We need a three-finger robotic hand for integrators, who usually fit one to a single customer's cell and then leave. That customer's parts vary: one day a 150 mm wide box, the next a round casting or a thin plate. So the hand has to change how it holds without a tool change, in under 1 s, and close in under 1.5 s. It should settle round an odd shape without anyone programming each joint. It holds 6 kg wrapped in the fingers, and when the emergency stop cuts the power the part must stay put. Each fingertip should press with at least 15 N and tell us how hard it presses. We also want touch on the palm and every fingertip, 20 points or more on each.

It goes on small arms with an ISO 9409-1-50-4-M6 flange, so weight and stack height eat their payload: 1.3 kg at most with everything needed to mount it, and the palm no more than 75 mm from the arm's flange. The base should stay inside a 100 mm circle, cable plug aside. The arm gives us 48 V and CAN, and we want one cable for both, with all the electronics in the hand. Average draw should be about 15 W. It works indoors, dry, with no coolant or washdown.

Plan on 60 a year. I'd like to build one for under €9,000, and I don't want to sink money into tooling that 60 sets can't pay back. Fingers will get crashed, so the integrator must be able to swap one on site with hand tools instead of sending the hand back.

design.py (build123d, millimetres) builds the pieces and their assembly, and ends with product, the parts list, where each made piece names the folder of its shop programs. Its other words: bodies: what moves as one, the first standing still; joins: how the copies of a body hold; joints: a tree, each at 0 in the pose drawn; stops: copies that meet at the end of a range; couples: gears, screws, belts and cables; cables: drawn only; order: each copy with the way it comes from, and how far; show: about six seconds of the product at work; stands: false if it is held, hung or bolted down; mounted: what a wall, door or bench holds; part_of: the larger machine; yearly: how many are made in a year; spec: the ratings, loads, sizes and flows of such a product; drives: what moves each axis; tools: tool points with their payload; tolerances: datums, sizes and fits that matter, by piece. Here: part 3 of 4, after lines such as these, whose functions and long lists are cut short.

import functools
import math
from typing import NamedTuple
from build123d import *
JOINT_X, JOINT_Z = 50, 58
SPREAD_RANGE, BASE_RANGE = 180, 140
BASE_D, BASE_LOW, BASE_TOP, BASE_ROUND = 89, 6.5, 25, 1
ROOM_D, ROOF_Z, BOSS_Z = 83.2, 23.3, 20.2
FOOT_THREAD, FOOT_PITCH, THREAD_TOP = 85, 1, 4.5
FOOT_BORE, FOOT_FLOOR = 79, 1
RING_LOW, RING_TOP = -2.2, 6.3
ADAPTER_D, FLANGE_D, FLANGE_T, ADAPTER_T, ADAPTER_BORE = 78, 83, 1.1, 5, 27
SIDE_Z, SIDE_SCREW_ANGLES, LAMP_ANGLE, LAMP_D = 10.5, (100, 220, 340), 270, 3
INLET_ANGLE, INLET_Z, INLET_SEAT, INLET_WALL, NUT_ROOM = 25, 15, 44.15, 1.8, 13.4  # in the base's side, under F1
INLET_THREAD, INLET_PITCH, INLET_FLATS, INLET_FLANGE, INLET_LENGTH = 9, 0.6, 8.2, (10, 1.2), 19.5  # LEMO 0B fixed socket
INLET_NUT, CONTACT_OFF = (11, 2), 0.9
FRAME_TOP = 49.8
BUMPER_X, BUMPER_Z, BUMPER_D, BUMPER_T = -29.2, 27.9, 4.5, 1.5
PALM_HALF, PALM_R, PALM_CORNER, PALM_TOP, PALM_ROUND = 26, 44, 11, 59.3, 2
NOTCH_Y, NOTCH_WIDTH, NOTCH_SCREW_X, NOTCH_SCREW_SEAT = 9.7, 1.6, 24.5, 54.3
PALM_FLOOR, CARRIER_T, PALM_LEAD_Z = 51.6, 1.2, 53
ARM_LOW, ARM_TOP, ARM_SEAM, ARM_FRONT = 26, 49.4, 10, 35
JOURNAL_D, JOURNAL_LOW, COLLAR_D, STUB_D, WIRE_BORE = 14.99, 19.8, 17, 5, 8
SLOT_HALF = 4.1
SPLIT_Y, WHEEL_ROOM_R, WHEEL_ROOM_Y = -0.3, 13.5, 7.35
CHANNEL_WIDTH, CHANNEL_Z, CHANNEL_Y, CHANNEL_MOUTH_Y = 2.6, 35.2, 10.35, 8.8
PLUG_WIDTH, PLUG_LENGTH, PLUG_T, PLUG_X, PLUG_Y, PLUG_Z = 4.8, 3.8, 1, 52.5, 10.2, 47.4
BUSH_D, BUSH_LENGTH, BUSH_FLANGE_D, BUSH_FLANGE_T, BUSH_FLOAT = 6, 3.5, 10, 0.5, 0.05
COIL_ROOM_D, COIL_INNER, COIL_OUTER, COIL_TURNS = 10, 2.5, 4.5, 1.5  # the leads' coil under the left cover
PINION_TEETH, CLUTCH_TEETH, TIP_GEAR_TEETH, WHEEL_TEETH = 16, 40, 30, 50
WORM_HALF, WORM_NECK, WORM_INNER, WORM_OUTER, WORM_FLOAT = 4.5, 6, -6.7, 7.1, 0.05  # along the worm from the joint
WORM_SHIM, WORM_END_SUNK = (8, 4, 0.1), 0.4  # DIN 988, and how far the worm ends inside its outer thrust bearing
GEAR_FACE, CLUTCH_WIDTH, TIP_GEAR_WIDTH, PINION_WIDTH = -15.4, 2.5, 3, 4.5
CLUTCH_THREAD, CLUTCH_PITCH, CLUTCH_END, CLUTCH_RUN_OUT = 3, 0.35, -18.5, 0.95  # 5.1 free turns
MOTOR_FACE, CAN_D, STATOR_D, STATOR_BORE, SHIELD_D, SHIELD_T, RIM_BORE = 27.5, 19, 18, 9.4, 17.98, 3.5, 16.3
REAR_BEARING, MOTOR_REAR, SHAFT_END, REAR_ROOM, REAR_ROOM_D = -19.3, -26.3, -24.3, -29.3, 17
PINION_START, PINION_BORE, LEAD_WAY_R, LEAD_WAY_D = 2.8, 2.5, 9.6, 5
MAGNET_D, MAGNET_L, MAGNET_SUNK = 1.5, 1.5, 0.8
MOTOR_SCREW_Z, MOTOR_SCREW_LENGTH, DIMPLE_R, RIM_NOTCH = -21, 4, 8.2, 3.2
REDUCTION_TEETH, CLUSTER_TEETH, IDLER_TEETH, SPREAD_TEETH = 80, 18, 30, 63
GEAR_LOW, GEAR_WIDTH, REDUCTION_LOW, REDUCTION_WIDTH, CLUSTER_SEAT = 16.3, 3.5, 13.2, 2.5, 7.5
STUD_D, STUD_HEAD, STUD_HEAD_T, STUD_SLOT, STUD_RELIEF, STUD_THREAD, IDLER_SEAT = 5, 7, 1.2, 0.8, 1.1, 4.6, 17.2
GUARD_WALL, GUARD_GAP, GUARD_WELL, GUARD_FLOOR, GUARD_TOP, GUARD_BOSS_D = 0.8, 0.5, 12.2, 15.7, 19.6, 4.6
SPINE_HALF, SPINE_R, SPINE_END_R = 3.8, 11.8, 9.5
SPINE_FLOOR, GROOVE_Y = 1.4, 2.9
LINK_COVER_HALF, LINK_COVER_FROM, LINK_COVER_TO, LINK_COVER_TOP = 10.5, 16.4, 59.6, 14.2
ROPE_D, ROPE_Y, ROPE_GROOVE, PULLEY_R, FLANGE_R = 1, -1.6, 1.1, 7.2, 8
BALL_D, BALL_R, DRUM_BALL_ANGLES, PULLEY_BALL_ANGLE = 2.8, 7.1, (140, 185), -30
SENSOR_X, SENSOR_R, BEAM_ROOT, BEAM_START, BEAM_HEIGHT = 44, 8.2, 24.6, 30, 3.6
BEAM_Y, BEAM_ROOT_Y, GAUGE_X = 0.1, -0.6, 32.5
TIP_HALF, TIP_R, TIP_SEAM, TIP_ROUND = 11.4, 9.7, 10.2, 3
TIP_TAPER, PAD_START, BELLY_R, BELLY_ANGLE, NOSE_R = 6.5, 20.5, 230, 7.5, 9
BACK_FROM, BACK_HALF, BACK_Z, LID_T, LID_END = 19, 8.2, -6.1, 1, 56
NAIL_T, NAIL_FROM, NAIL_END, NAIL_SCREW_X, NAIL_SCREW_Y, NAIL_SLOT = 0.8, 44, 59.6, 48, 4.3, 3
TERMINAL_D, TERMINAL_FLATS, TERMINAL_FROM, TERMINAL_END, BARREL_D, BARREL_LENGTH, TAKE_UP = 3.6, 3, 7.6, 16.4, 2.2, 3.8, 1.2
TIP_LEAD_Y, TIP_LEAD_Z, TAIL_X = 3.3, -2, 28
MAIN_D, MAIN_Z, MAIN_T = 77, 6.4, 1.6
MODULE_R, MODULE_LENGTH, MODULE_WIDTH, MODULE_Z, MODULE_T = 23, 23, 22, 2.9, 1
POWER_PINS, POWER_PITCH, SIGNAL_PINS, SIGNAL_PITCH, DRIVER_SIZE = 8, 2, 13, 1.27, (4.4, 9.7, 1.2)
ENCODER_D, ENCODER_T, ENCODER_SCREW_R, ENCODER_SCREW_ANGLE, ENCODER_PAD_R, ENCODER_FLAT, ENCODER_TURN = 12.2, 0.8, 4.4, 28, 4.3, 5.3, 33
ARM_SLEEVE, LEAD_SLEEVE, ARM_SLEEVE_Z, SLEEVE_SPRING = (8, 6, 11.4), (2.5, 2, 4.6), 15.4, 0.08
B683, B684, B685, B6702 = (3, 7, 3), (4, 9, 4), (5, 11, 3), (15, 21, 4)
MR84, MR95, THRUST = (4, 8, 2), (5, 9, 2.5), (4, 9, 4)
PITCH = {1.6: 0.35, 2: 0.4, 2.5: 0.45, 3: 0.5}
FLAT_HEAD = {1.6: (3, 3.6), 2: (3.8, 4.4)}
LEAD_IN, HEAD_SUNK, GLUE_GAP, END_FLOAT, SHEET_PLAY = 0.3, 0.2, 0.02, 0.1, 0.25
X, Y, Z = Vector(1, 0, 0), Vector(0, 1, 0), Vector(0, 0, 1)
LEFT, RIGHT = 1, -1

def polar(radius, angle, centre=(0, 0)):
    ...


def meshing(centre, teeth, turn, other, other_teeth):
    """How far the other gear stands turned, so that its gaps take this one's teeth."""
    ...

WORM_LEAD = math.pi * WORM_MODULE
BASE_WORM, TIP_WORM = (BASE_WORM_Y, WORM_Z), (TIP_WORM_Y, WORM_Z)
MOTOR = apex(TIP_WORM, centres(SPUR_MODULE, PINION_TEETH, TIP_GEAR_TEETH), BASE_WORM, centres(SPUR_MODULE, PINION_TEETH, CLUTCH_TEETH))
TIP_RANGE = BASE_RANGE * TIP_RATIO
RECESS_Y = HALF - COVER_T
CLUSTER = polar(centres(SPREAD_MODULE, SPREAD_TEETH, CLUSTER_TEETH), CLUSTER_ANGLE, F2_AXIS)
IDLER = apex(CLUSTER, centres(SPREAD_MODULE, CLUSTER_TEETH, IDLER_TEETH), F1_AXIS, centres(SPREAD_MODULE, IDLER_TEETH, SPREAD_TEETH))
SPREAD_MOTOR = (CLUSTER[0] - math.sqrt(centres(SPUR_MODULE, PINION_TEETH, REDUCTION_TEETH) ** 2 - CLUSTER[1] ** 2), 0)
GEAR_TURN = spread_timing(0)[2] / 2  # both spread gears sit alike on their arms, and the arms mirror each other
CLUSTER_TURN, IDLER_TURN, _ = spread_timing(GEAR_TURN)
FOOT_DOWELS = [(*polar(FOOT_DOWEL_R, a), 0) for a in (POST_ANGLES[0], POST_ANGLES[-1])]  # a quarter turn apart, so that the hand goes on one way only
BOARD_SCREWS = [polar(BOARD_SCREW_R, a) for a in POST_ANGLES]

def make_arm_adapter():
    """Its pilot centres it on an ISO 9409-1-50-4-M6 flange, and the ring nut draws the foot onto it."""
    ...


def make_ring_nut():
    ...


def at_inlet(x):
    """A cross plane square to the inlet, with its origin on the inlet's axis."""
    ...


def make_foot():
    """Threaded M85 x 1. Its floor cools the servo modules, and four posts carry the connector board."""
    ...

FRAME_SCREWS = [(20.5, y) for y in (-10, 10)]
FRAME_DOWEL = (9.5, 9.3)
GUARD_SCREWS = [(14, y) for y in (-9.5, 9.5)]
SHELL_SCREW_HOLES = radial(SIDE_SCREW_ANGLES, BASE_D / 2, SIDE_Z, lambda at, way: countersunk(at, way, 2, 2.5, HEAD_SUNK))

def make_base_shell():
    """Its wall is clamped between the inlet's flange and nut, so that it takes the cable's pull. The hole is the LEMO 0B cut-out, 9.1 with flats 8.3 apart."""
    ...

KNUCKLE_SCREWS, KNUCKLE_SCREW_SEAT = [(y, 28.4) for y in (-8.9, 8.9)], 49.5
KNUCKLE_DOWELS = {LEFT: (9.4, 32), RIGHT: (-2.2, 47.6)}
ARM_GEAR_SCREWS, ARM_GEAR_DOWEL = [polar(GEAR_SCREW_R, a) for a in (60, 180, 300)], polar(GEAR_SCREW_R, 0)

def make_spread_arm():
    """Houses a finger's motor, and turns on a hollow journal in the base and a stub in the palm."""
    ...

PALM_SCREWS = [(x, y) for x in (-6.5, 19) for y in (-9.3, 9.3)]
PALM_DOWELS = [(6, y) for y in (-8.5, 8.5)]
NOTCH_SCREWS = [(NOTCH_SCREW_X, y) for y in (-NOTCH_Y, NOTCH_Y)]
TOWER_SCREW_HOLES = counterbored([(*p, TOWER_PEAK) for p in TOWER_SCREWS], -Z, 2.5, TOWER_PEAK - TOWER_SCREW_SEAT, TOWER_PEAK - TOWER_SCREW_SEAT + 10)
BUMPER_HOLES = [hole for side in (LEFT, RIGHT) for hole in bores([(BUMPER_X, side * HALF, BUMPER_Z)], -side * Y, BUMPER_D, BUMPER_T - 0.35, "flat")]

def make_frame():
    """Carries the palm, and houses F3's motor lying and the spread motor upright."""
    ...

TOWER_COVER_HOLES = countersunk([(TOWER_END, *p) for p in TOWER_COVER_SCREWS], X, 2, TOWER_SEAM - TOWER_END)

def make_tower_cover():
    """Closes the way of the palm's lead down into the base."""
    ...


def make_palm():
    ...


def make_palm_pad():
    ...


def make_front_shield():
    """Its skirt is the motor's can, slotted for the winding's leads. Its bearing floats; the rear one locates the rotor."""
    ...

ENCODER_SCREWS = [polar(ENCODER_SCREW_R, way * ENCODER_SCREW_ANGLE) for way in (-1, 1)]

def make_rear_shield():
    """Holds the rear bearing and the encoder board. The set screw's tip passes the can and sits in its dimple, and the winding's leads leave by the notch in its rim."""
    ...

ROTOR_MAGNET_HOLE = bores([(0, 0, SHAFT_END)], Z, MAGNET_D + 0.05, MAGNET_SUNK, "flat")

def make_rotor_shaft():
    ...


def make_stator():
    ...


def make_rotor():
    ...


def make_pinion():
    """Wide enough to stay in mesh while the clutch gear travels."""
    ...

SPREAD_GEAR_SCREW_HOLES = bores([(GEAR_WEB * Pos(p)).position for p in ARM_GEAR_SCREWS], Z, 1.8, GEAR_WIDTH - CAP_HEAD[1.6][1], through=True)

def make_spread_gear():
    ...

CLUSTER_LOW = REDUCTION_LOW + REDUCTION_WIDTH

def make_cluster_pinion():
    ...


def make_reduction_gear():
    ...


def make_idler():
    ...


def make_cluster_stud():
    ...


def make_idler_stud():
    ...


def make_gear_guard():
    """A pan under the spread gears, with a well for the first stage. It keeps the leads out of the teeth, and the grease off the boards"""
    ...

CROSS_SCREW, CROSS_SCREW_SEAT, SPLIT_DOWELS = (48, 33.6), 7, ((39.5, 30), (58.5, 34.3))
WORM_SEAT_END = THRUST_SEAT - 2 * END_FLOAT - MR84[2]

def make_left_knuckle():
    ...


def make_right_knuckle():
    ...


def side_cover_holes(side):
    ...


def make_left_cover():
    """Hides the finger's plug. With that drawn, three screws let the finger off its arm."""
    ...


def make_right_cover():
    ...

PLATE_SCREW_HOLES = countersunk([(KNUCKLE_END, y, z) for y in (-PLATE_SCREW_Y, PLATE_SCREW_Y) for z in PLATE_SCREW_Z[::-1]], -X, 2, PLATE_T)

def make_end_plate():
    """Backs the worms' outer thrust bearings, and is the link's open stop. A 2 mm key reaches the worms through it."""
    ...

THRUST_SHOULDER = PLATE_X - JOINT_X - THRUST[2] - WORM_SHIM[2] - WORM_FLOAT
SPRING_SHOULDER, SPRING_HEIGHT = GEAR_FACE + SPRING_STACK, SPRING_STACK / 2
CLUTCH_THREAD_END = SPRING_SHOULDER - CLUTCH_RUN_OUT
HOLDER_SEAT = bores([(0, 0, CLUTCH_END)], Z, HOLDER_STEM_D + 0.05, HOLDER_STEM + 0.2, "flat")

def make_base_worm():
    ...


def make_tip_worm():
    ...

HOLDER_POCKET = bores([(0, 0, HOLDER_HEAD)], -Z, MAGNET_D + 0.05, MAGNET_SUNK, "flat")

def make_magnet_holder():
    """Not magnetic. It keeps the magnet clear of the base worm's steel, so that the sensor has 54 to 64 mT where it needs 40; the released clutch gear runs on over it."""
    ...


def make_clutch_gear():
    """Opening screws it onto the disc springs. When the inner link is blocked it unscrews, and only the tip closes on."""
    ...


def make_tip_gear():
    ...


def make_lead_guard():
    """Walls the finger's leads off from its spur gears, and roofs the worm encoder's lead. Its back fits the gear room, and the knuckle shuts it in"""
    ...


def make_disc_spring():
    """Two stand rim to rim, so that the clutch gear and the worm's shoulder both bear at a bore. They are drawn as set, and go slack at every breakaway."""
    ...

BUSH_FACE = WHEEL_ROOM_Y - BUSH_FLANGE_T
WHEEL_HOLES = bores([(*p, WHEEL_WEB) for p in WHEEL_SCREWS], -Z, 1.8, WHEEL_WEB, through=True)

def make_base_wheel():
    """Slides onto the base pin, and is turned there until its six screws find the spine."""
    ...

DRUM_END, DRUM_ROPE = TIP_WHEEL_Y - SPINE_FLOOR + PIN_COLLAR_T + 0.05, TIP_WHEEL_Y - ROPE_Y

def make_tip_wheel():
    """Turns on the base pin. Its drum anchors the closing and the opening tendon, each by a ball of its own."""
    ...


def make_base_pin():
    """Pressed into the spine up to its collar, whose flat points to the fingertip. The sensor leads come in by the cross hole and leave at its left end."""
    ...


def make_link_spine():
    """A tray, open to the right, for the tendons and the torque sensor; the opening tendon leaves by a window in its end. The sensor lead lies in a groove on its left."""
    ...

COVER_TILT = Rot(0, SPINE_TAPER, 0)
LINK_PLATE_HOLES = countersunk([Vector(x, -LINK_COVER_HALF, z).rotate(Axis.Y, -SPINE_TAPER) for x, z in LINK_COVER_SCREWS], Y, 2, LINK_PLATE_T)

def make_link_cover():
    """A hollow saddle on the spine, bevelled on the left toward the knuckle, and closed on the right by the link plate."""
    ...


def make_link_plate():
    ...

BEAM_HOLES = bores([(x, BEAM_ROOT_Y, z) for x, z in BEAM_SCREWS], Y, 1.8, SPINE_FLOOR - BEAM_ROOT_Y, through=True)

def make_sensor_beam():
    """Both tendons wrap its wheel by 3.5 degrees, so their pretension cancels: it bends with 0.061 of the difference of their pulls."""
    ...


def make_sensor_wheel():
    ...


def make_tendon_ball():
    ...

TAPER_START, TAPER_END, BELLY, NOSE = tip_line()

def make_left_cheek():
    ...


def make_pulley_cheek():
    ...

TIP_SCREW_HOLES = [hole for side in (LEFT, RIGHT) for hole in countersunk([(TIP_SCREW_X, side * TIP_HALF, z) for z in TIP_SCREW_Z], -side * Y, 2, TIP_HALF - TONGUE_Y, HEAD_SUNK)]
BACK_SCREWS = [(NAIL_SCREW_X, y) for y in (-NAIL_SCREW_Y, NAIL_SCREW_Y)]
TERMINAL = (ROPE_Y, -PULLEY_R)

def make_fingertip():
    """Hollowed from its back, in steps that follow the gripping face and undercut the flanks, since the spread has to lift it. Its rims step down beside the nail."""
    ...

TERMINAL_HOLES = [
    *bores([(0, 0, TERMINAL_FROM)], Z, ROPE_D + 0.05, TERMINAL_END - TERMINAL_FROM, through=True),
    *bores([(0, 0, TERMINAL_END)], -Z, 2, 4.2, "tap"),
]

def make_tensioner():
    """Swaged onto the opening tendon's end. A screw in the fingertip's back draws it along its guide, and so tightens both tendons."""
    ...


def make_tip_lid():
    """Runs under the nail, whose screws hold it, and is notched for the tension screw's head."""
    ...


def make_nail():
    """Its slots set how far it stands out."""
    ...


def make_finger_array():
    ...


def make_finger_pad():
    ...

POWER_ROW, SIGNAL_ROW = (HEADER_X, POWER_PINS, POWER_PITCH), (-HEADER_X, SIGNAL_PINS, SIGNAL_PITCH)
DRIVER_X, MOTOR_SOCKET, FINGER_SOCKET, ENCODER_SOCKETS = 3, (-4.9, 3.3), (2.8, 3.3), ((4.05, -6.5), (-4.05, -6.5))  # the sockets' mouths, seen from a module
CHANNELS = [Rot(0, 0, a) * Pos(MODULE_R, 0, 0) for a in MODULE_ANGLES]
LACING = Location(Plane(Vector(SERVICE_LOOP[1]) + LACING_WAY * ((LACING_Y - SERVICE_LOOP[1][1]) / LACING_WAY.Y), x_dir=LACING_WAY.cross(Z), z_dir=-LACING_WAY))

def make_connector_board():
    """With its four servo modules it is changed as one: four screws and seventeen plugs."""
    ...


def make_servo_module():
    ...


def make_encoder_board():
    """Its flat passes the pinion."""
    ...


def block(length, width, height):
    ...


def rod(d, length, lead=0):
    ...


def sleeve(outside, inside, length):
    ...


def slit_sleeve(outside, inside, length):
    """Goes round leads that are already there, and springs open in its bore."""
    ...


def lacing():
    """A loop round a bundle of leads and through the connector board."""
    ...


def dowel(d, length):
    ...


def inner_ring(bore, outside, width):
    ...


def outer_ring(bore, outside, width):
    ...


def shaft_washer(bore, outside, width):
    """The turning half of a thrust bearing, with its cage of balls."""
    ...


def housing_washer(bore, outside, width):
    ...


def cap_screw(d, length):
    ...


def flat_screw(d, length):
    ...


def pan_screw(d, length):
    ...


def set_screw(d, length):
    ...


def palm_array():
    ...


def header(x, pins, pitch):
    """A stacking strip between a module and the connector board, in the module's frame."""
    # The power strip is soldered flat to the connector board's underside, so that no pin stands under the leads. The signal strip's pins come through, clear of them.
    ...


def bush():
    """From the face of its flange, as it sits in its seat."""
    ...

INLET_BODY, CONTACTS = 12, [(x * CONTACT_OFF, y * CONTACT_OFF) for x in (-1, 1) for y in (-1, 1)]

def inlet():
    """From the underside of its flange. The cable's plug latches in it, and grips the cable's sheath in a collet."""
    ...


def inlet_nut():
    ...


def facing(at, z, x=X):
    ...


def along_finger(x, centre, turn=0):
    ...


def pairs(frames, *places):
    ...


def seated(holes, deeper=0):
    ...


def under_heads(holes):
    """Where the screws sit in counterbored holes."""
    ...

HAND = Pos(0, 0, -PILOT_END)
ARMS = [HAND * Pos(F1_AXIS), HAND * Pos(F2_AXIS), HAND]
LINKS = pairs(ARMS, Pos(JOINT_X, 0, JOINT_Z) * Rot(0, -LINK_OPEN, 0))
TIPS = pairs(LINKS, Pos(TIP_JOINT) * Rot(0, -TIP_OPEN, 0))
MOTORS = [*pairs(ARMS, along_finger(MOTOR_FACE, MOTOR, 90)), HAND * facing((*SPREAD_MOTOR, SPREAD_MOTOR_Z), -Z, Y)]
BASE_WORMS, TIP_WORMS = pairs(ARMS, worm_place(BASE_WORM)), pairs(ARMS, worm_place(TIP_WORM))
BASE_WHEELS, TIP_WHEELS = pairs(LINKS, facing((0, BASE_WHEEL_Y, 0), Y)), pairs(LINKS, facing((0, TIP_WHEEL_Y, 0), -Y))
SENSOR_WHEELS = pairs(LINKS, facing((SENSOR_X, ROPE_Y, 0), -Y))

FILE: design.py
SPREAD_GEARS = pairs(ARMS[:2], Pos(0, 0, GEAR_LOW) * Rot(0, 0, GEAR_TURN))
MODULES = pairs(pairs([HAND], *CHANNELS), Pos(0, 0, MODULE_Z))
TERMINALS = pairs(TIPS, along_finger(0, TERMINAL))
WORM_ENCODERS = pairs(ARMS, along_finger(MOTOR_FACE, BASE_WORM, ENCODER_TURN))
HOLDERS = pairs(BASE_WORMS, *seated(HOLDER_SEAT))
MOTOR_ENCODERS = pairs(MOTORS, Pos(0, 0, MOTOR_REAR - ENCODER_T))

MOTOR_BEARINGS = pairs(MOTORS, Pos(0, 0, REAR_BEARING - B683[2]), Pos(0, 0, -SHIELD_T))
WORM_BEARINGS = pairs(ARMS, *(along_finger(WORM_SEAT_END, worm) for worm in (BASE_WORM, TIP_WORM)))
WORM_END_BEARINGS = pairs(ARMS, *(along_finger(JOINT_X + WORM_OUTER, worm) for worm in (BASE_WORM, TIP_WORM)))
THRUST_BEARINGS = pairs(ARMS, *(facing((JOINT_X + x, *worm), out, Y) for x, out in ((WORM_INNER, -X), (THRUST_SHOULDER, X)) for worm in (BASE_WORM, TIP_WORM)))
WORM_SHIMS = pairs(ARMS, *(along_finger(JOINT_X + THRUST_SHOULDER + THRUST[2], worm) for worm in (BASE_WORM, TIP_WORM)))
JOINT_BUSHES = pairs(ARMS, *(facing((JOINT_X, side * BUSH_FACE, JOINT_Z), side * Y) for side in (LEFT, RIGHT)))
TIP_BEARINGS = pairs(TIPS, *(facing((0, side * SLOT_HALF, 0), side * Y) for side in (LEFT, RIGHT)))
SENSOR_BEARINGS = pairs(SENSOR_WHEELS, Pos(0, 0, -B683[2] / 2))
SPREAD_BEARINGS = pairs(ARMS[:2], Pos(0, 0, BASE_TOP - B6702[2]))
PALM_BEARINGS = pairs(ARMS[:2], Pos(0, 0, FRAME_TOP))

THERMAL_PAD_T = MODULE_Z - DRIVER_SIZE[2] - FOOT_FLOOR
TIP_READER, PALM_READER, GAUGE = (15, 11.5, 2.5), (22, 11.5, 2.5), (3, 1.2, 0.15)
READER_X, LAMP_LENGTH, COIL_WASHER = 34, 2, (COIL_ROOM_D - 0.1, BUSH_D, 0.1)
INLET = HAND * Location(at_inlet(INLET_SEAT))


def copies(piece, places):
    return [place * piece for place in places]


if __name__ == "__main__":
    assembly = Compound(children=[
        HAND * make_base_shell(),  # Base shell-1
        HAND * make_foot(),  # Foot-1
        HAND * make_ring_nut(),  # Ring nut-1
        HAND * make_arm_adapter(),  # Arm adapter-1
        *copies(dowel(3, 8), [HAND * Pos(x, y, -ADAPTER_T) for x, y, _ in FOOT_DOWELS]),  # Adapter dowel
        *copies(flat_screw(2, 5), pairs([HAND], *seated(SHELL_SCREW_HOLES, HEAD_SUNK))),  # Foot screw
        HAND * facing((*polar(BASE_D / 2 - 0.05, LAMP_ANGLE), SIDE_Z), -Vector(polar(1, LAMP_ANGLE))) * rod(LAMP_D, LAMP_LENGTH, 0.2),  # Light pipe-1
        HAND * Pos(0, 0, MAIN_Z) * make_connector_board(),  # Connector board-1
        *copies(pan_screw(2, 6), [HAND * Pos(*p, MAIN_Z + MAIN_T) for p in BOARD_SCREWS]),  # Board screw
        INLET * inlet(),  # Inlet-1
        INLET * Pos(0, 0, -INLET_WALL - INLET_NUT[1]) * inlet_nut(),  # Inlet nut-1
        *copies(lacing(), [HAND * channel * LACING for channel in CHANNELS]),  # Lacing
        *copies(make_servo_module(), MODULES),  # Servo module
        *copies(header(*POWER_ROW), MODULES),  # Power header
        *copies(header(*SIGNAL_ROW), MODULES),  # Signal header

        *copies(block(*DRIVER_SIZE), pairs(MODULES, Pos(DRIVER_X, 0, -DRIVER_SIZE[2]))),  # Motor driver
        *copies(block(*DRIVER_SIZE[:2], THERMAL_PAD_T), pairs(MODULES, Pos(DRIVER_X, 0, FOOT_FLOOR - MODULE_Z))),  # Thermal pad
        HAND * make_frame(),  # Frame-1
        HAND * Pos(*FRAME_DOWEL, BASE_TOP - 3) * dowel(2, 6),  # Frame dowel-1
        *copies(cap_screw(2.5, 5), [HAND * facing((*p, ROOF_Z), -Z) for p in FRAME_SCREWS]),  # Frame screw
        *copies(cap_screw(2.5, 30), pairs([HAND], *under_heads(TOWER_SCREW_HOLES))),  # Tower screw
        HAND * make_tower_cover(),  # Tower cover-1
        *copies(flat_screw(2, 12), pairs([HAND], *seated(TOWER_COVER_HOLES))),  # Tower cover screw
        *copies(rod(BUMPER_D - 0.05, BUMPER_T, 0.2), pairs([HAND], *seated(BUMPER_HOLES, BUMPER_HOLES[0].depth))),  # Bumper
        HAND * make_palm(),  # Palm-1
        *copies(dowel(2, 5), [HAND * Pos(*p, FRAME_TOP - 3) for p in PALM_DOWELS]),  # Palm dowel
        *copies(cap_screw(2.5, 6), [HAND * Pos(*p, PALM_FLOOR) for p in PALM_SCREWS]),  # Palm screw
        *copies(cap_screw(1.6, 8), [HAND * Pos(*p, NOTCH_SCREW_SEAT) for p in NOTCH_SCREWS]),  # Notch screw
        HAND * Pos(0, 0, PALM_FLOOR) * block(*PALM_READER),  # Palm read-out-1
        HAND * palm_array(),  # Palm array-1
        HAND * Pos(0, 0, PALM_TOP) * make_palm_pad(),  # Palm pad-1
        *copies(make_spread_arm(), ARMS[:2]),  # Spread arm
        *copies(inner_ring(*B6702), SPREAD_BEARINGS),  # Spread bearing inner
        *copies(outer_ring(*B6702), SPREAD_BEARINGS),  # Spread bearing outer
        *copies(inner_ring(*B685), PALM_BEARINGS),  # Palm bearing inner
        *copies(outer_ring(*B685), PALM_BEARINGS),  # Palm bearing outer
        *copies(make_spread_gear(), SPREAD_GEARS),  # Spread gear
        *copies(cap_screw(1.6, 5), pairs(SPREAD_GEARS, *under_heads(SPREAD_GEAR_SCREW_HOLES))),  # Gear screw
        *copies(dowel(2, 6), pairs(ARMS[:2], Pos(*ARM_GEAR_DOWEL, JOURNAL_LOW - 2.5))),  # Gear dowel
        *copies(slit_sleeve(*ARM_SLEEVE), pairs(ARMS[:2], Pos(0, 0, ARM_SLEEVE_Z))),  # Arm sleeve
        HAND * Pos(*IDLER, GEAR_LOW) * Rot(0, 0, IDLER_TURN) * make_idler(),  # Idler-1
        HAND * Pos(*IDLER, BOSS_Z) * make_idler_stud(),  # Idler stud-1
        HAND * Pos(*CLUSTER, CLUSTER_LOW) * Rot(0, 0, CLUSTER_TURN) * make_cluster_pinion(),  # Cluster pinion-1
        HAND * Pos(*CLUSTER, REDUCTION_LOW) * Rot(0, 0, meshing(SPREAD_MOTOR, PINION_TEETH, 0, CLUSTER, REDUCTION_TEETH)) * make_reduction_gear(),  # Reduction gear-1
        HAND * Pos(*CLUSTER, BOSS_Z) * make_cluster_stud(),  # Cluster stud-1
        HAND * make_gear_guard(),  # Gear guard-1
        *copies(pan_screw(2, 8), [HAND * facing((*p, GUARD_FLOOR - GUARD_WALL), -Z) for p in GUARD_SCREWS]),  # Guard screw
        *copies(make_stator(), MOTORS),  # Stator
        *copies(make_rotor(), MOTORS),  # Rotor
        *copies(make_rotor_shaft(), MOTORS),  # Rotor shaft
        *copies(make_front_shield(), MOTORS),  # Front shield
        *copies(make_rear_shield(), MOTORS),  # Rear shield
        *copies(set_screw(2.5, MOTOR_SCREW_LENGTH), pairs(MOTORS, facing((DIMPLE_R + MOTOR_SCREW_LENGTH, 0, MOTOR_SCREW_Z), X, Y))),  # Motor screw
        *copies(inner_ring(*B683), MOTOR_BEARINGS),  # Motor bearing inner
        *copies(outer_ring(*B683), MOTOR_BEARINGS),  # Motor bearing outer
        *copies(make_pinion(), pairs(MOTORS, Pos(0, 0, PINION_START))),  # Pinion
        *copies(rod(MAGNET_D, MAGNET_L, 0.1), pairs(MOTORS, *seated(ROTOR_MAGNET_HOLE, MAGNET_SUNK)) + pairs(HOLDERS, *seated(HOLDER_POCKET, MAGNET_SUNK))),  # Encoder magnet
        *copies(make_magnet_holder(), HOLDERS),  # Magnet holder
        *copies(make_encoder_board(), MOTOR_ENCODERS + WORM_ENCODERS),  # Encoder board
        *copies(cap_screw(1.6, 3), pairs(MOTOR_ENCODERS, *(facing(p, -Z) for p in ENCODER_SCREWS)) + pairs(WORM_ENCODERS, *(Pos(*p, ENCODER_T) for p in ENCODER_SCREWS))),  # Encoder screw
        *copies(make_lead_guard(), ARMS),  # Lead guard
        *copies(make_left_knuckle(), ARMS),  # Left knuckle
        *copies(make_right_knuckle(), ARMS),  # Right knuckle
        *copies(dowel(2, 6), pairs(ARMS, *(facing((x, SPLIT_Y - 3, z), Y) for x, z in SPLIT_DOWELS))),  # Split dowel
        *copies(dowel(2, 6), pairs(ARMS, *(along_finger(ARM_FRONT - 3, p) for p in KNUCKLE_DOWELS.values()))),  # Knuckle dowel
        *copies(cap_screw(2.5, 10), pairs(ARMS, facing((CROSS_SCREW[0], CROSS_SCREW_SEAT - RECESS_Y, CROSS_SCREW[1]), -Y))),  # Cross screw
        *copies(cap_screw(2, 20), pairs(ARMS, *(along_finger(KNUCKLE_SCREW_SEAT, p) for p in KNUCKLE_SCREWS))),  # Knuckle screw
        *copies(make_end_plate(), ARMS),  # End plate
        *copies(flat_screw(2, 35), pairs(ARMS, *seated(PLATE_SCREW_HOLES[:1]))),  # Tie screw
        *copies(flat_screw(2, 5), pairs(ARMS, *seated(PLATE_SCREW_HOLES[1:]))),  # Plate screw
        *copies(block(PLUG_WIDTH, PLUG_LENGTH, PLUG_T), pairs(ARMS, facing((PLUG_X, PLUG_Y, PLUG_Z + PLUG_LENGTH / 2), Y))),  # Finger plug
        *copies(block(PLUG_WIDTH, PLUG_LENGTH, PLUG_T), pairs(ARMS, facing((PLUG_X, PLUG_Y, PLUG_Z - PLUG_LENGTH / 2), Y))),  # Finger socket
        *copies(sleeve(*COIL_WASHER), pairs(ARMS, facing((JOINT_X, CHANNEL_Y, JOINT_Z), Y))),  # Coil washer
        *copies(make_left_cover(), ARMS),  # Left cover
        *copies(make_right_cover(), ARMS),  # Right cover
        *copies(flat_screw(1.6, 4), pairs(ARMS, *seated(side_cover_holes(LEFT) + side_cover_holes(RIGHT)))),  # Side cover screw
        *copies(make_base_worm(), BASE_WORMS),  # Base worm
        *copies(make_tip_worm(), TIP_WORMS),  # Tip worm
        *copies(inner_ring(*MR84), WORM_BEARINGS),  # Worm bearing inner
        *copies(outer_ring(*MR84), WORM_BEARINGS),  # Worm bearing outer
        *copies(inner_ring(*MR95), WORM_END_BEARINGS),  # Worm end bearing inner
        *copies(outer_ring(*MR95), WORM_END_BEARINGS),  # Worm end bearing outer
        *copies(shaft_washer(*THRUST), THRUST_BEARINGS),  # Thrust bearing inner
        *copies(housing_washer(*THRUST), THRUST_BEARINGS),  # Thrust bearing outer
        *copies(sleeve(*WORM_SHIM), WORM_SHIMS),  # Worm shim
        *copies(make_disc_spring(), pairs(BASE_WORMS, facing((0, 0, SPRING_SHOULDER), -Z), facing((0, 0, GEAR_FACE), Z))),  # Disc spring
        *copies(make_clutch_gear(), pairs(ARMS, along_finger(JOINT_X + GEAR_FACE - CLUTCH_WIDTH, BASE_WORM, meshing(MOTOR, PINION_TEETH, 0, BASE_WORM, CLUTCH_TEETH)))),  # Clutch gear
        *copies(make_tip_gear(), pairs(ARMS, along_finger(JOINT_X + GEAR_FACE - TIP_GEAR_WIDTH, TIP_WORM, meshing(MOTOR, PINION_TEETH, 0, TIP_WORM, TIP_GEAR_TEETH)))),  # Tip gear
        *copies(make_link_spine(), LINKS),  # Link spine
        *copies(make_base_pin(), pairs(LINKS, facing((0, 0, 0), Y))),  # Base pin
        *copies(sleeve(*LEAD_SLEEVE), pairs(LINKS, facing((0, SPINE_HALF + 0.9, 0), Y))),  # Pin sleeve
        *copies(bush(), JOINT_BUSHES),  # Joint bush
        *copies(make_base_wheel(), BASE_WHEELS),  # Base wheel
        *copies(cap_screw(1.6, 4), pairs(BASE_WHEELS, *under_heads(WHEEL_HOLES))),  # Wheel screw
        *copies(make_tip_wheel(), TIP_WHEELS),  # Tip wheel
        *copies(make_tendon_ball(), pairs(TIP_WHEELS, *(Rot(0, 0, a) * Pos(BALL_R, 0, DRUM_ROPE) for a in DRUM_BALL_ANGLES))),  # Drum ball
        *copies(make_tendon_ball(), pairs(TIPS, facing((0, ROPE_Y, 0), -Y) * Rot(0, 0, PULLEY_BALL_ANGLE) * Pos(BALL_R, 0, 0))),  # Pulley ball
        *copies(make_tensioner(), TERMINALS),  # Tensioner
        *copies(cap_screw(2, 5), pairs(TERMINALS, Pos(0, 0, BACK_FROM))),  # Tension screw
        *copies(make_sensor_beam(), LINKS),  # Sensor beam
        *copies(cap_screw(1.6, 4), pairs(LINKS, *seated(BEAM_HOLES))),  # Beam screw
        *copies(block(*GAUGE), pairs(LINKS, Pos(GAUGE_X + 0.2, (BEAM_Y + SPINE_FLOOR) / 2, BEAM_HEIGHT / 2))),  # Strain gauge
        *copies(make_sensor_wheel(), SENSOR_WHEELS),  # Sensor wheel
        *copies(inner_ring(*B683), SENSOR_BEARINGS),  # Sensor bearing inner
        *copies(outer_ring(*B683), SENSOR_BEARINGS),  # Sensor bearing outer
        *copies(make_link_cover(), pairs(LINKS, COVER_TILT)),  # Link cover
        *copies(make_link_plate(), pairs(LINKS, COVER_TILT)),  # Link plate
        *copies(flat_screw(2, 10), pairs(pairs(LINKS, COVER_TILT), *seated(LINK_PLATE_HOLES))),  # Link cover screw
        *copies(dowel(B684[0], 16), pairs(TIPS, facing((0, -8, 0), Y))),  # Tip pin
        *copies(inner_ring(*B684), TIP_BEARINGS),  # Tip bearing inner
        *copies(outer_ring(*B684), TIP_BEARINGS),  # Tip bearing outer
        *copies(make_left_cheek(), TIPS),  # Left cheek
        *copies(make_pulley_cheek(), TIPS),  # Pulley cheek
        *copies(make_fingertip(), TIPS),  # Fingertip
        *copies(sleeve(*LEAD_SLEEVE), pairs(TIPS, facing((TIP_SEAM, TIP_LEAD_Y, TIP_LEAD_Z), X, Y))),  # Tip sleeve
        *copies(flat_screw(2, 6), pairs(TIPS, *seated(TIP_SCREW_HOLES, HEAD_SUNK))),  # Tip screw
        *copies(block(*TIP_READER), pairs(TIPS, Pos(READER_X, 0, BACK_Z))),  # Tip read-out
        *copies(make_tip_lid(), pairs(TIPS, Pos(0, 0, BACK_Z - LID_T))),  # Tip lid
        *copies(make_nail(), pairs(TIPS, Pos(0, 0, BACK_Z - LID_T - NAIL_T))),  # Nail
        *copies(pan_screw(2, 5), pairs(TIPS, *(facing((*p, BACK_Z - LID_T - NAIL_T), -Z) for p in BACK_SCREWS))),  # Back screw
        *copies(make_finger_array(), TIPS),  # Finger array
        *copies(make_finger_pad(), TIPS),  # Finger pad
    ])


# ---------------------------------------------------------------- product
FINGERS = ("F1", "F2", "F3")
ARM_BODIES = ("F1 arm", "F2 arm", "base")
EACH = {
    "Gear screw": 3, "Motor bearing inner": 2, "Motor bearing outer": 2, "Encoder screw": 2, "Split dowel": 2, "Knuckle dowel": 2, "Knuckle screw": 2, "Plate screw": 3,
    "Side cover screw": 4, "Worm bearing inner": 2, "Worm bearing outer": 2, "Worm end bearing inner": 2, "Worm end bearing outer": 2, "Thrust bearing inner": 4,
    "Thrust bearing outer": 4, "Worm shim": 2, "Drum ball": 2, "Disc spring": 2, "Joint bush": 2, "Wheel screw": 6,
    "Beam screw": 2, "Link cover screw": 2, "Tip bearing inner": 2, "Tip bearing outer": 2, "Tip screw": 4, "Back screw": 2,
}


def of(k, *pieces):
    """The copies of these pieces that belong to finger or motor k."""
    return [f"{piece}-{k * EACH.get(piece, 1) + n + 1}" for piece in pieces for n in range(EACH.get(piece, 1))]


def one(k, piece, n=0):
    return of(k, piece)[n]


def several(piece, count):
    return [f"{piece}-{n + 1}" for n in range(count)]


def rings(k, bearing, n=0):
    return [one(k, f"{bearing} bearing {ring}", n) for ring in ("inner", "outer")]


def spot(frame, *point):
    return [round(v, 3) for v in (frame * Pos(*point)).position]


def way(frame, direction):
    return [round(v, 6) for v in (frame * Pos(direction)).position - frame.position]


def made(material, finish, *names):
    return {name: {"folder": name.lower().replace(" ", "_"), "material": material, "finish": finish} for name in names}


def bought(name, *pieces, **words):
    return {piece: {"bought": name, **words} for piece in pieces}


def flat_head(d, length, *pieces):
    thread = {"male": True, "d": d, "pitch": PITCH[d], "from": [0, 0, (d - FLAT_HEAD[d][1]) / 2], "to": [0, 0, -length]}
    return bought(f"DIN 965 countersunk cross-recess screw M{d}x{length}, A2", *pieces, material="stainless steel 304", finish="#5a5855 steel", threads=[thread])


def bearing(name, *uses, **words):
    return bought(name, *(f"{use} bearing {ring}" for use in uses for ring in ("inner", "outer")), **words)


def fine_thread(d, pitch, start, end, male):
    return {"threads": [{"male": male, "d": d, "pitch": pitch, "from": [0, 0, start], "to": [0, 0, end]}]}


SATIN = "#c6c7c9 anodised aluminium"
FRAMELESS = "frameless brushless motor 18 x 15, 48 V, rated 0.75 A and 20 mN m, peak 2.2 A and 60 mN m"
pieces = {
    **made("aluminium 6061-T6", SATIN, "Base shell", "Foot", "Ring nut", "Arm adapter", "Frame", "Tower cover", "Palm", "Spread arm", "Left knuckle", "Right knuckle",
           "End plate", "Link cover", "Link plate", "Fingertip", "Tip lid"),
    **made("aluminium 7075-T6", SATIN, "Link spine", "Left cheek", "Pulley cheek"),
    **made("aluminium 6061-T6", "aluminium", "Front shield", "Rear shield"),
    **made("aluminium 7075-T6", "aluminium", "Sensor beam", "Sensor wheel"),
    **made("aluminium 7075-T6", "#55524a anodised aluminium", "Spread gear"),
    **made("case-hardening steel 16MnCr5", "steel", "Base worm", "Tip worm"),
    **made("alloy steel 42CrMo4", "steel", "Pinion"),
    **made("alloy steel 42CrMo4", "blackened steel", "Cluster stud", "Idler stud"),
    **made("stainless steel 303", "stainless steel", "Rotor shaft", "Magnet holder"),
    **made("stainless steel 420", "stainless steel", "Base pin"),
    **made("stainless steel 304", "stainless steel", "Nail", "Tensioner"),
    **made("phosphor bronze", "bronze", "Base wheel", "Tip wheel", "Clutch gear", "Tip gear", "Reduction gear", "Cluster pinion", "Idler"),
    **made("PA12", "#e6e4de plastic", "Gear guard", "Lead guard"),
    **made("acetal (POM)", "#141414 plastic", "Left cover", "Right cover"),
    **made("rubber", "#27266e rubber", "Palm pad", "Finger pad"),
    **made("FR4", "green", "Connector board", "Servo module", "Encoder board"),
    **bought(FRAMELESS, "Stator", material="steel", finish="copper", grams=16),
    **bought(FRAMELESS, "Rotor", material="steel", finish="nickel", grams=4),
    **bearing("BEARING 683", "Motor", "Sensor"),
    **bearing("BEARING 684", "Tip"),
    **bearing("ball bearing MR84, 4 x 8 x 2", "Worm", material="bearing steel 100Cr6", finish="steel"),
    **bearing("ball bearing MR95, 5 x 9 x 2.5", "Worm end", material="bearing steel 100Cr6", finish="steel"),
    **bearing("thrust ball bearing F4-9M, 4 x 9 x 4", "Thrust", material="bearing steel 100Cr6", finish="steel"),
    **bearing("ball bearing 6702, 15 x 21 x 4", "Spread", material="bearing steel 100Cr6", finish="steel"),
    **bearing("ball bearing 618/5, 5 x 11 x 3", "Palm", material="bearing steel 100Cr6", finish="steel"),
    **bought("DIN 988 shim ring 4 x 8, 0.1 to 0.5 thick as measured", "Worm shim", material="steel DC01", finish="steel"),
    **bought("flanged plain bush 5 x 6 x 3.5, flange 10 x 0.5, iglidur G, 80 MPa", "Joint bush", material="PA6-GF30", finish="#4a4c4e plastic"),
    **bought("disc spring 10 x 3.2 x 0.5, 0.85 free", "Disc spring", material="spring steel", finish="blackened steel", flexible=True),
    **bought("ball end 2.8, swaged on a tendon of stainless wire rope 1.0, 7 x 49", "Drum ball", "Pulley ball", material="stainless steel 304", finish="stainless steel"),
    **bought("magnet 1.5 x 1.5, magnetised across", "Encoder magnet", material="steel", finish="nickel"),
    **bought("foil strain gauge bridge, 350 ohm", "Strain gauge", material="PET", finish="#c98a2b plastic"),
    **bought("capacitive tactile array for a fingertip, 24 cells", "Finger array", material="PET", finish="#e0a55a plastic", grams=0.4),
    **bought("capacitive tactile array for a palm, 24 cells, on its carrier", "Palm array", material="FR4", finish="#e0a55a plastic", grams=7),
    **bought("tactile read-out module 15 x 11.5, 3.3 V", "Tip read-out", material="FR4", finish="#1c5a32 plastic", grams=0.7),
    **bought("tactile read-out module 22 x 11.5, 3.3 V", "Palm read-out", material="FR4", finish="#1c5a32 plastic", grams=1),
    **bought("DRV8313 three-phase driver, 60 V, 2.5 A", "Motor driver", material="bakelite", finish="black plastic", grams=0.12),
    **bought("soft thermal gap pad 1.0", "Thermal pad", material="silicone", finish="#8fa3b8 rubber"),  # drawn as it sits, squeezed by 30%
    **bought("stacking header 1 x 8, 2 mm, 3 A, one end surface-mount", "Power header", material="PA6-GF30", finish="black plastic", grams=0.25),
    **bought("stacking header 1 x 13, 1.27 mm", "Signal header", material="PA6-GF30", finish="black plastic", grams=0.15),
    **bought("LEMO 0B keyed push-pull panel socket, 4 poles, 7 A, for 48 V and CAN", "Inlet", material="brass", finish="nickel", grams=5),
    **bought("panel nut M9 x 0.6, 11 across flats", "Inlet nut", material="brass", finish="nickel"),
    **bought("nano strip plug, 6 poles, keyed", "Finger plug", material="PA6-GF30", finish="black plastic"),
    **bought("nano strip socket, 6 poles, keyed", "Finger socket", material="PA6-GF30", finish="black plastic"),
    **bought("slit polyamide tube 8 x 6", "Arm sleeve", material="PA6", finish="white plastic"),
    **bought("polyamide tube 2.5 x 2", "Pin sleeve", "Tip sleeve", material="PA6", finish="white plastic"),
    **bought("polyester washer 6 x 10 x 0.1", "Coil washer", material="PET", finish="white plastic"),
    **bought("lacing cord, a cable tie", "Lacing", material="PET", finish="black plastic", flexible=True),
    **bought("light pipe 3 x 2", "Light pipe", material="PC", finish="#b9c434 plastic"),
    **bought("self-adhesive rubber bumper 4.5 x 1.5", "Bumper", material="rubber", finish="black rubber"),
    **bought("ISO2338 2x5", "Palm dowel"),
    **bought("ISO2338 2x6", "Frame dowel", "Gear dowel", "Split dowel", "Knuckle dowel"),
    **bought("ISO2338 3x8", "Adapter dowel"),
    **bought("hardened and ground pin 4 h6 x 16", "Tip pin", material="bearing steel 100Cr6", finish="steel"),
    **bought("ISO4026 M2.5x4", "Motor screw"),
    **bought("ISO4762 M1.6x3", "Encoder screw"),
    **bought("ISO4762 M1.6x4", "Wheel screw", "Beam screw"),
    **bought("ISO4762 M1.6x5", "Gear screw"),
    **bought("ISO4762 M1.6x8", "Notch screw"),
    **bought("ISO4762 M2x5", "Tension screw"),
    **bought("ISO4762 M2x20", "Knuckle screw"),
    **bought("ISO4762 M2.5x5", "Frame screw"),
    **bought("ISO4762 M2.5x6", "Palm screw"),
    **bought("ISO4762 M2.5x10", "Cross screw"),
    **bought("ISO4762 M2.5x30", "Tower screw"),
    **bought("ISO7045 M2x5", "Back screw"),
    **bought("ISO7045 M2x6", "Board screw"),
    **bought("ISO7045 M2x8", "Guard screw"),
    **flat_head(1.6, 4, "Side cover screw"),
    **flat_head(2, 5, "Foot screw", "Plate screw"),
    **flat_head(2, 6, "Tip screw"),
    **flat_head(2, 10, "Link cover screw"),
    **flat_head(2, 12, "Tower cover screw"),
    **flat_head(2, 35, "Tie screw"),
}
pieces["Foot"] |= fine_thread(FOOT_THREAD, FOOT_PITCH, LEAD_IN, THREAD_TOP, True)
pieces["Ring nut"] |= fine_thread(FOOT_THREAD, FOOT_PITCH, 0.9, RING_TOP, False)
pieces["Inlet"] |= fine_thread(INLET_THREAD, INLET_PITCH, -INLET_BODY, 0, True)
pieces["Inlet nut"] |= fine_thread(INLET_THREAD, INLET_PITCH, 0, INLET_NUT[1], False)
pieces["Base worm"] |= fine_thread(CLUTCH_THREAD, CLUTCH_PITCH, CLUTCH_END, CLUTCH_THREAD_END, True)
pieces["Clutch gear"] |= fine_thread(CLUTCH_THREAD, CLUTCH_PITCH, 0, CLUTCH_WIDTH, False)
pieces["Tensioner"] |= fine_thread(2, PITCH[2], TERMINAL_END - TERMINAL_HOLES[1].depth, TERMINAL_END, False)
for name in ("Cluster stud", "Idler stud"):
    pieces[name] |= fine_thread(3, PITCH[3], STUD_RELIEF, STUD_THREAD, True)
pieces["Base shell"]["threads"] = [{"male": False, "d": 3, "pitch": PITCH[3], "from": [*p, BOSS_Z], "to": [*p, BASE_TOP]} for p in (CLUSTER, IDLER)]

bodies = {"base": ["Base shell-1"], "idler": ["Idler-1"], "cluster": ["Cluster pinion-1", "Reduction gear-1"]}
joints, couples, drives, stops, tools = [], [], [], [], []
# Screws and studs are set with removable threadlocker. Worms, gears, thrust bearings, clutch thread and ring nut get a synthetic gear grease with PTFE.
# The palm array lies on transfer tape, and is prised out at the two notches to reach the palm screws
joins = [
    ["Light pipe-1", "Base shell-1", "glue"], ["Frame dowel-1", "Base shell-1", "press"], ["Reduction gear-1", "Cluster pinion-1", "press"],
    ["Palm read-out-1", "Palm-1", "glue"], ["Palm array-1", "Palm-1", "glue"], ["Palm pad-1", "Palm array-1", "glue"],
    *([name, "Arm adapter-1", "press"] for name in several("Adapter dowel", 2)),
    *([name, "Frame-1", "press"] for name in several("Palm dowel", 2)),
    *([name, "Frame-1", "glue"] for name in several("Bumper", 2)),
    *([name, "Connector board-1", "tie"] for name in several("Lacing", 4)),
]


def hinge(name, on, moves, frame, axis, travel=None):
    joints.append({"name": name, "type": "hinge", "on": on, "moves": moves, "at": spot(frame, 0, 0, 0), "axis": way(frame, axis), **({"range": travel} if travel else {})})


def geared(follows, drive, ratio, *between):
    couples.append({"follows": follows, "drive": drive, "ratio": ratio, "between": list(between)})


def join(k, how, *chain):
    joins.extend([one(k, a), one(k, b), how] for a, b in zip(chain, chain[1:]))


HOUSINGS = ("Spread arm-1", "Spread arm-2", "Frame-1")
for k, name in enumerate((*FINGERS, "spread")):
    on = (*ARM_BODIES, "base")[k]
    bodies.setdefault(on, []).extend(of(k, "Stator", "Front shield", "Rear shield", "Motor screw", "Motor bearing outer", "Encoder board", "Encoder screw"))
    bodies[f"{name} rotor"] = of(k, "Rotor", "Rotor shaft", "Pinion", "Motor bearing inner", "Encoder magnet")
    join(k, "glue", "Stator", "Front shield", "Rear shield")
    joins += [[ring, one(k, "Rotor shaft"), "press"] for ring in of(k, "Motor bearing inner")]
    joins += [[one(k, strip), board, "solder"] for strip in ("Power header", "Signal header") for board in (one(k, "Servo module"), "Connector board-1")]
    join(k, "glue", "Rotor", "Rotor shaft", "Encoder magnet")
    join(k, "press", "Pinion", "Rotor shaft")
    join(k, "glue", "Motor bearing outer", "Rear shield")
    join(k, "solder", "Motor driver", "Servo module")
    joins.append([one(k, "Thermal pad"), "Foot-1", "glue"])

for k, name in enumerate(FINGERS[:2]):
    bodies[ARM_BODIES[k]] += of(k, "Spread arm", "Spread gear", "Gear screw", "Gear dowel", "Arm sleeve", "Spread bearing inner", "Palm bearing inner")
    hinge(f"{name} spread", "base", ARM_BODIES[k], ARMS[k], Z * (1, -1)[k], [0, SPREAD_RANGE])
    join(k, "press", "Gear dowel", "Spread arm", "Palm bearing inner")
    join(k, "press", "Arm sleeve", "Spread arm")
    joins.append([one(k, "Spread bearing outer"), "Base shell-1", "glue"])
hinge("cluster", "base", "cluster", HAND * Pos(CLUSTER), Z)
hinge("idler", "base", "idler", HAND * Pos(IDLER), Z)
hinge("spread rotor", "base", "spread rotor", MOTORS[3], -Z)
geared("cluster", "F2 spread", SPREAD_TEETH / CLUSTER_TEETH, "Cluster pinion-1", "Spread gear-2")
geared("idler", "cluster", -CLUSTER_TEETH / IDLER_TEETH, "Idler-1", "Cluster pinion-1")
geared("F1 spread", "idler", -IDLER_TEETH / SPREAD_TEETH, "Spread gear-1", "Idler-1")
geared("spread rotor", "cluster", -REDUCTION_TEETH / PINION_TEETH, "Pinion-4", "Reduction gear-1")
# 17.5:1 at 85%. The spread can be driven backward, so its motor holds it.
drives.append({"joint": "F2 spread", "by": of(3, "Stator", "Rotor"), "rated": 0.3, "peak": 0.89, "speed": 360})

for k, name in enumerate(FINGERS):
    arm, link, tip, base_worm, tip_worm, tip_wheel, sensor, rotor = ARM_BODIES[k], *(f"{name} {part}" for part in ("link", "tip", "base worm", "tip worm", "tip wheel", "sensor wheel", "rotor"))
    worm_rings = of(k, "Worm bearing inner", "Worm end bearing inner", "Thrust bearing inner")
    bodies[arm] += of(k, "Left knuckle", "Right knuckle", "Split dowel", "Knuckle dowel", "Cross screw", "Knuckle screw", "End plate", "Tie screw", "Plate screw", "Left cover",
                      "Right cover", "Side cover screw", "Finger plug", "Finger socket", "Coil washer", "Worm bearing outer", "Worm end bearing outer", "Thrust bearing outer",
                      "Worm shim", "Joint bush", "Lead guard") + of(k + 4, "Encoder board", "Encoder screw")
    # The clutch is listed as engaged. Released, its gear unscrews by up to 4.9 turns while the link stands and the tip closes on
    bodies[base_worm] = of(k, "Base worm", "Disc spring", "Clutch gear", "Magnet holder") + of(k + 4, "Encoder magnet") + worm_rings[::2]
    bodies[tip_worm] = of(k, "Tip worm", "Tip gear") + worm_rings[1::2]
    bodies[link] = of(k, "Link spine", "Base pin", "Pin sleeve", "Base wheel", "Wheel screw", "Sensor beam", "Beam screw",
                      "Strain gauge", "Sensor bearing inner", "Link cover", "Link plate", "Link cover screw", "Tip pin", "Tip bearing inner")
    bodies[tip_wheel] = of(k, "Tip wheel", "Drum ball")
    bodies[sensor] = of(k, "Sensor wheel", "Sensor bearing outer")
    bodies[tip] = of(k, "Fingertip", "Left cheek", "Pulley cheek", "Pulley ball", "Tensioner", "Tension screw", "Tip bearing outer", "Tip screw", "Tip sleeve", "Tip read-out", "Tip lid",
                     "Nail", "Back screw", "Finger array", "Finger pad")
    hinge(f"{name} base", arm, link, LINKS[k], -Y, [0, BASE_RANGE])
    hinge(tip, link, tip, TIPS[k], -Y, [0, TIP_RANGE])
    hinge(tip_wheel, link, tip_wheel, LINKS[k], -Y)
    hinge(sensor, link, sensor, SENSOR_WHEELS[k], Z)
    hinge(base_worm, arm, base_worm, BASE_WORMS[k], Z)
    hinge(tip_worm, arm, tip_worm, TIP_WORMS[k], Z)
    hinge(rotor, arm, rotor, MOTORS[k], Z)
    geared(base_worm, f"{name} base", -WHEEL_TEETH, *of(k, "Base worm", "Base wheel"))
    geared(rotor, base_worm, -CLUTCH_TEETH / PINION_TEETH, *of(k, "Pinion", "Clutch gear"))
    geared(tip_worm, rotor, -PINION_TEETH / TIP_GEAR_TEETH, *of(k, "Tip gear", "Pinion"))
    # The tip wheel's angle counts from the link, which turns three quarters as fast as the wheel.
    geared(tip_wheel, tip_worm, -(1 - TIP_GEAR_TEETH / CLUTCH_TEETH) / WHEEL_TEETH, *of(k, "Tip wheel", "Tip worm"))
    couples.append({"follows": tip, "drive": tip_wheel, "ratio": 1, "cable": True})
    # 125:1 at 36% through the greased worm. With its lead angle of 3.8 degrees the worm holds the payload while the motor is off.
    # Closing, the clutch lets go at 1.1 N m, and the worm holds the link; the tip then closes on to 20 N (1.1 N m, 150 N in its tendon of 650), where the servo limits the current.
    # The servo creeps onto the open stop, and then raises the current to about 1.3 A to set the clutch; that current is trimmed for each finger at assembly.
    drives.append({"joint": f"{name} base", "by": of(k, "Stator", "Rotor"), "rated": 0.9, "peak": 2.7, "speed": 140})
    stops.append({"joint": f"{name} base", "at": 0, "between": of(k, "Link spine", "End plate")})
    # The rated 6 kg lie in an enclosing grasp; here the six links share them evenly
    tools.append({"on": one(k, "Link cover"), "at": spot(LINKS[k] * COVER_TILT, (LINK_COVER_FROM + LINK_COVER_TO) / 2, 0, LINK_COVER_TOP), "payload_kg": 1})
    tools.append({"on": one(k, "Finger pad"), "at": spot(TIPS[k], NOSE[0] + NOSE_R / 2, 0, NOSE[1] + NOSE_R), "payload_kg": 1})
    join(k, "press", "Link spine", "Base pin")
    join(k, "glue", "Tip pin", "Link spine")
    join(k, "glue", "Pin sleeve", "Base pin")
    join(k, "glue", "Tip sleeve", "Fingertip")
    join(k, "press", "Tip gear", "Tip worm")
    join(k, "press", "Sensor beam", "Sensor bearing inner")
    join(k, "press", "Sensor wheel", "Sensor bearing outer")
    join(k, "glue", "Strain gauge", "Sensor beam")
    join(k, "glue", "Finger pad", "Fingertip", "Finger array")
    join(k, "glue", "Tip read-out", "Tip lid")
    join(k, "glue", "Magnet holder", "Base worm")
    joins.append([one(k + 4, "Encoder magnet"), one(k, "Magnet holder"), "glue"])
    joins += [[pin, one(k, "Left knuckle"), "press"] for pin in of(k, "Split dowel")] + [[pin, HOUSINGS[k], "press"] for pin in of(k, "Knuckle dowel")]
    joins += [[ring, seat, "glue"] for ring, seat in zip(of(k, "Worm bearing outer"), of(k, "Left knuckle", "Right knuckle"))]
    joins += [[ring, seat, "press"] for ring, seat in zip(of(k, "Joint bush", "Tip bearing outer"), of(k, "Left knuckle", "Right knuckle", "Left cheek", "Pulley cheek"))]


def put(names, frame=HAND, direction=None, travel=30, **words):
    step = {"put": [names] if isinstance(names, str) else names, **words}
    return step | {"from": way(frame, direction), "travel": travel} if direction else step


def group(name, steps, frame, direction, travel=30):
    return [{"group": name, "steps": steps}, put(f"@{name}", frame, direction, travel)]


def motor_steps(k):
    motor, name = MOTORS[k], (*FINGERS, "spread")[k]
    # All that is pressed goes onto the bare shaft, so that no bearing carries the press's force.
    rotor = [put(of(k, "Rotor shaft")), put(of(k, "Rotor"), motor, -Z), put(rings(k, "Motor"), motor, -Z), put(rings(k, "Motor", 1), motor, Z), put(of(k, "Pinion"), motor, Z),
             put(of(k, "Encoder magnet"), motor, -Z)]
    cartridge = [put(of(k, "Front shield")), put(of(k, "Stator"), motor, -Z), *group(f"{name} rotor", rotor, motor, -Z, 45), put(of(k, "Rear shield"), motor, -Z),
                 put(of(k, "Encoder board"), motor, -Z), put(of(k, "Encoder screw"), motor, -Z)]
    return [*group(f"{name} motor", cartridge, motor, Z, 45), put(of(k, "Motor screw"), motor, X)]


def housing_steps(k):
    return [*motor_steps(k), *(put(names, ARMS[k], X) for names in (of(k + 4, "Encoder board"), of(k + 4, "Encoder screw"), of(k, "Knuckle dowel"), of(k, "Lead guard")))]


def finger_steps(k):
    name, arm, link, tip = FINGERS[k], ARMS[k], LINKS[k], TIPS[k]
    sensor = [put(of(k, "Sensor beam")), put(of(k, "Strain gauge"), link, Z), put(rings(k, "Sensor"), link, -Y), put(of(k, "Sensor wheel"), link, -Y)]
    left_cheek = [put(of(k, "Left cheek")), put(rings(k, "Tip"), tip, -Y)]
    # The tendons come with their ends swaged on. Their balls drop into drum and pulley on the bench, and both wheels go into the open tray with the ropes slack.
    pulley_cheek = [put(of(k, "Pulley cheek")), put(rings(k, "Tip", 1), tip, Y), put(of(k, "Pulley ball"), tip * Rot(0, -PULLEY_BALL_ANGLE, 0), X)]
    drum = [put(of(k, "Tip wheel")), *(put(ball, link * Rot(0, -a, 0), X) for ball, a in zip(of(k, "Drum ball"), DRUM_BALL_ANGLES))]
    fingertip = [put(of(k, "Fingertip")), put(of(k, "Tip sleeve", "Tensioner"), tip, -X), put(of(k, "Tension screw"), tip, X, path=[way(tip, 6 * X), way(tip, -10 * Z)])]
    lid = [put(of(k, "Tip lid")), put(of(k, "Tip read-out"), tip, Z)]
    left = [put(of(k, "Left knuckle")), put(of(k, "Split dowel"), arm, -Y), put(one(k, "Joint bush"), arm, -Y), put(rings(k, "Worm"), arm, X, 35), put(rings(k, "Thrust"), arm, X, 35)]
    right = [put(of(k, "Right knuckle")), put(one(k, "Joint bush", 1), arm, Y), put(rings(k, "Worm", 1), arm, X, 35), put(rings(k, "Thrust", 1), arm, X, 35)]
    finger = [
        put(of(k, "Link spine")),
        put(of(k, "Base pin", "Tip pin"), link, -Y),
        put(of(k, "Pin sleeve"), link, Y),
        put(of(k, "Base wheel"), link, Y),
        put(of(k, "Wheel screw"), link, Y),
        *group(f"{name} sensor", sensor, link, -Y),
        put(of(k, "Beam screw"), link, -Y),
        *group(f"{name} drum", drum, link, -Y),
        *group(f"{name} pulley cheek", pulley_cheek, link, -Y),
        *group(f"{name} left cheek", left_cheek, link, Y),
        *group(f"{name} fingertip", fingertip, tip, X),
        put(of(k, "Tip screw")[:2], tip, Y),
        put(of(k, "Tip screw")[2:], tip, -Y),
        put(of(k, "Finger array"), tip, X + Z),
        put(of(k, "Finger pad"), tip, X + Z),
        *group(f"{name} lid", lid, tip, -Z),
        put(of(k, "Nail"), tip, -Z),
        put(of(k, "Back screw"), tip, -Z),
        *group(f"{name} left knuckle", left, arm, Y),
        *group(f"{name} right knuckle", right, arm, -Y),
        put(of(k, "Cross screw"), arm, -Y),
    ]
    for n, (shaft, frame) in enumerate(zip(of(k, "Base worm", "Tip worm"), (BASE_WORMS[k], TIP_WORMS[k]))):
        finger += [put(shaft, arm, X, 40, lead=WORM_LEAD, at=spot(frame, 0, 0, 0)), put(rings(k, "Worm end", n), arm, X), put(rings(k, "Thrust", n + 2), arm, X)]
    finger += [
        *(put(spring, arm, -X) for spring in of(k, "Disc spring")),
        *(put(gear, arm, -X) for gear in of(k, "Clutch gear", "Tip gear")),
        put(of(k, "Magnet holder"), arm, -X),
        put(of(k + 4, "Encoder magnet"), arm, -X),
        put(of(k, "Worm shim"), arm, X),
        put(of(k, "End plate"), arm, X, path=[[2, 0, 0], [0, 0, -20]]),
        put(of(k, "Plate screw"), arm, X),
        put(of(k, "Coil washer"), arm, Y),
        *(put(half, arm, Y) for half in of(k, "Finger plug", "Finger socket")),
        put(of(k, "Left cover"), arm, Y),
        put(of(k, "Side cover screw")[:2], arm, Y),
        put(of(k, "Right cover"), arm, -Y),
        put(of(k, "Side cover screw")[2:], arm, -Y),
    ]
    return [
        *group(name, finger, arm, X),
        put(of(k, "Knuckle screw", "Tie screw"), arm, X, 40),
        put(of(k, "Link cover"), link * COVER_TILT, Z, 35),
        put(of(k, "Link plate"), link, -Y, 12),
        put(of(k, "Link cover screw"), link, -Y, 12),
    ]


def module_steps(k):
    module = [put(of(k, "Servo module")), put(of(k, "Motor driver"), HAND, -Z), put(of(k, "Power header", "Signal header"), HAND, Z)]
    return group(f"module {k + 1}", module, HAND, -Z)


boards = [put("Connector board-1"), *(step for k in range(4) for step in module_steps(k)), put(several("Lacing", 4), in_place="tied")]
order = [
    put("Base shell-1"),
    put("Light pipe-1", HAND, Vector(polar(1, LAMP_ANGLE))),
    put("Frame dowel-1", HAND, Z),
    *(put(rings(k, "Spread"), HAND, Z) for k in range(2)),
    *group("frame", [put("Frame-1"), put(several("Palm dowel", 2), HAND, Z), put("Bumper-1", HAND, Y), put("Bumper-2", HAND, -Y), *housing_steps(2), *motor_steps(3)], HAND, Z),
    put(several("Frame screw", 2), HAND, -Z),
    put(several("Tower screw", 2), HAND, Z, 40),
    *(step for k in range(2) for step in (
        *group(ARM_BODIES[k], [put(of(k, "Spread arm")), put(of(k, "Gear dowel"), HAND, -Z), *housing_steps(k), put(rings(k, "Palm"), HAND, Z)], HAND, Z, 45),
        put(of(k, "Spread gear"), HAND, -Z),
        put(of(k, "Gear screw"), HAND, -Z),
    )),
    put("Idler-1", HAND, -Z),
    put("Idler stud-1", HAND, -Z),
    *group("cluster", [put("Cluster pinion-1"), put("Reduction gear-1", HAND, -Z)], HAND, -Z),
    put("Cluster stud-1", HAND, -Z),
    put("Gear guard-1", HAND, -Z),
    put(several("Guard screw", 2), HAND, -Z),
    put(several("Arm sleeve", 2), HAND, -Z),
    *(step for k in (0, 2, 1) for step in finger_steps(k)),
    put("Palm-1", HAND, Z),
    put(several("Palm screw", 4) + several("Notch screw", 2), HAND, Z),
    put("Palm read-out-1", HAND, Z),
    put("Tower cover-1", HAND, -X),
    put(several("Tower cover screw", 2), HAND, -X),
    put("Palm array-1", HAND, Z),
    put("Palm pad-1", HAND, Z),
    put("Inlet-1", INLET, Z),
    put("Inlet nut-1", INLET, -Z, path=[way(INLET, (1 - INLET_LENGTH) * Z), way(HAND, -20 * Z)]),
    *group("foot", [put("Foot-1"), put(several("Thermal pad", 4), HAND, Z), *group("boards", boards, HAND, Z), put(several("Board screw", 4), HAND, Z)], HAND, -Z),
    *(put(f"Foot screw-{n + 1}", HAND, Vector(polar(1, a))) for n, a in enumerate(SIDE_SCREW_ANGLES)),
    *group("adapter", [put("Arm adapter-1"), put(several("Adapter dowel", 2), HAND, Z)], HAND, -Z),
    put("Ring nut-1", HAND, -Z),
]


def lead(d, colour, *legs):
    """A lead through the corners of its legs (body, frame, corners), each corner bent to a little over three diameters."""
    corners = [(body, Vector(spot(frame, *corner))) for body, frame, *points in legs for corner in points]
    ways = [(b - a).normalized() for (_, a), (_, b) in zip(corners, corners[1:])]
    through = [(*corners[0], ways[0])]
    for (body, at), into, out in zip(corners[1:], ways, ways[1:]):
        reach = 3.05 * d * math.tan(math.radians(into.get_angle(out)) / 2)
        through += [(body, at - into * reach, into), (body, at + out * reach, out)]
    through.append((*corners[-1], ways[-1]))
    return {"d": d, "finish": f"{colour} plastic", "through": [[body, *([round(v, 3) for v in vector] for vector in pair)] for body, *pair in through]}


def beside(corners, offset):
    """The corners of a lead that runs alongside a bundle's middle, and starts this far off it."""
    result = []
    for before, at, after in zip(corners, corners[1:], corners[2:]):
        into, out = (at - before).normalized(), (after - at).normalized()
        offset -= into * (offset.dot(into + out) / into.dot(into + out))
        result.append(at + offset)
        offset -= out * offset.dot(out)
    return [*result, corners[-1] + offset]


def seat_in_bundle(row, lane):
    """Two rows of three lanes lie side by side."""
    return Vector((0.5 - row) * ROW_PITCH, (lane - 1) * LANE_PITCH)
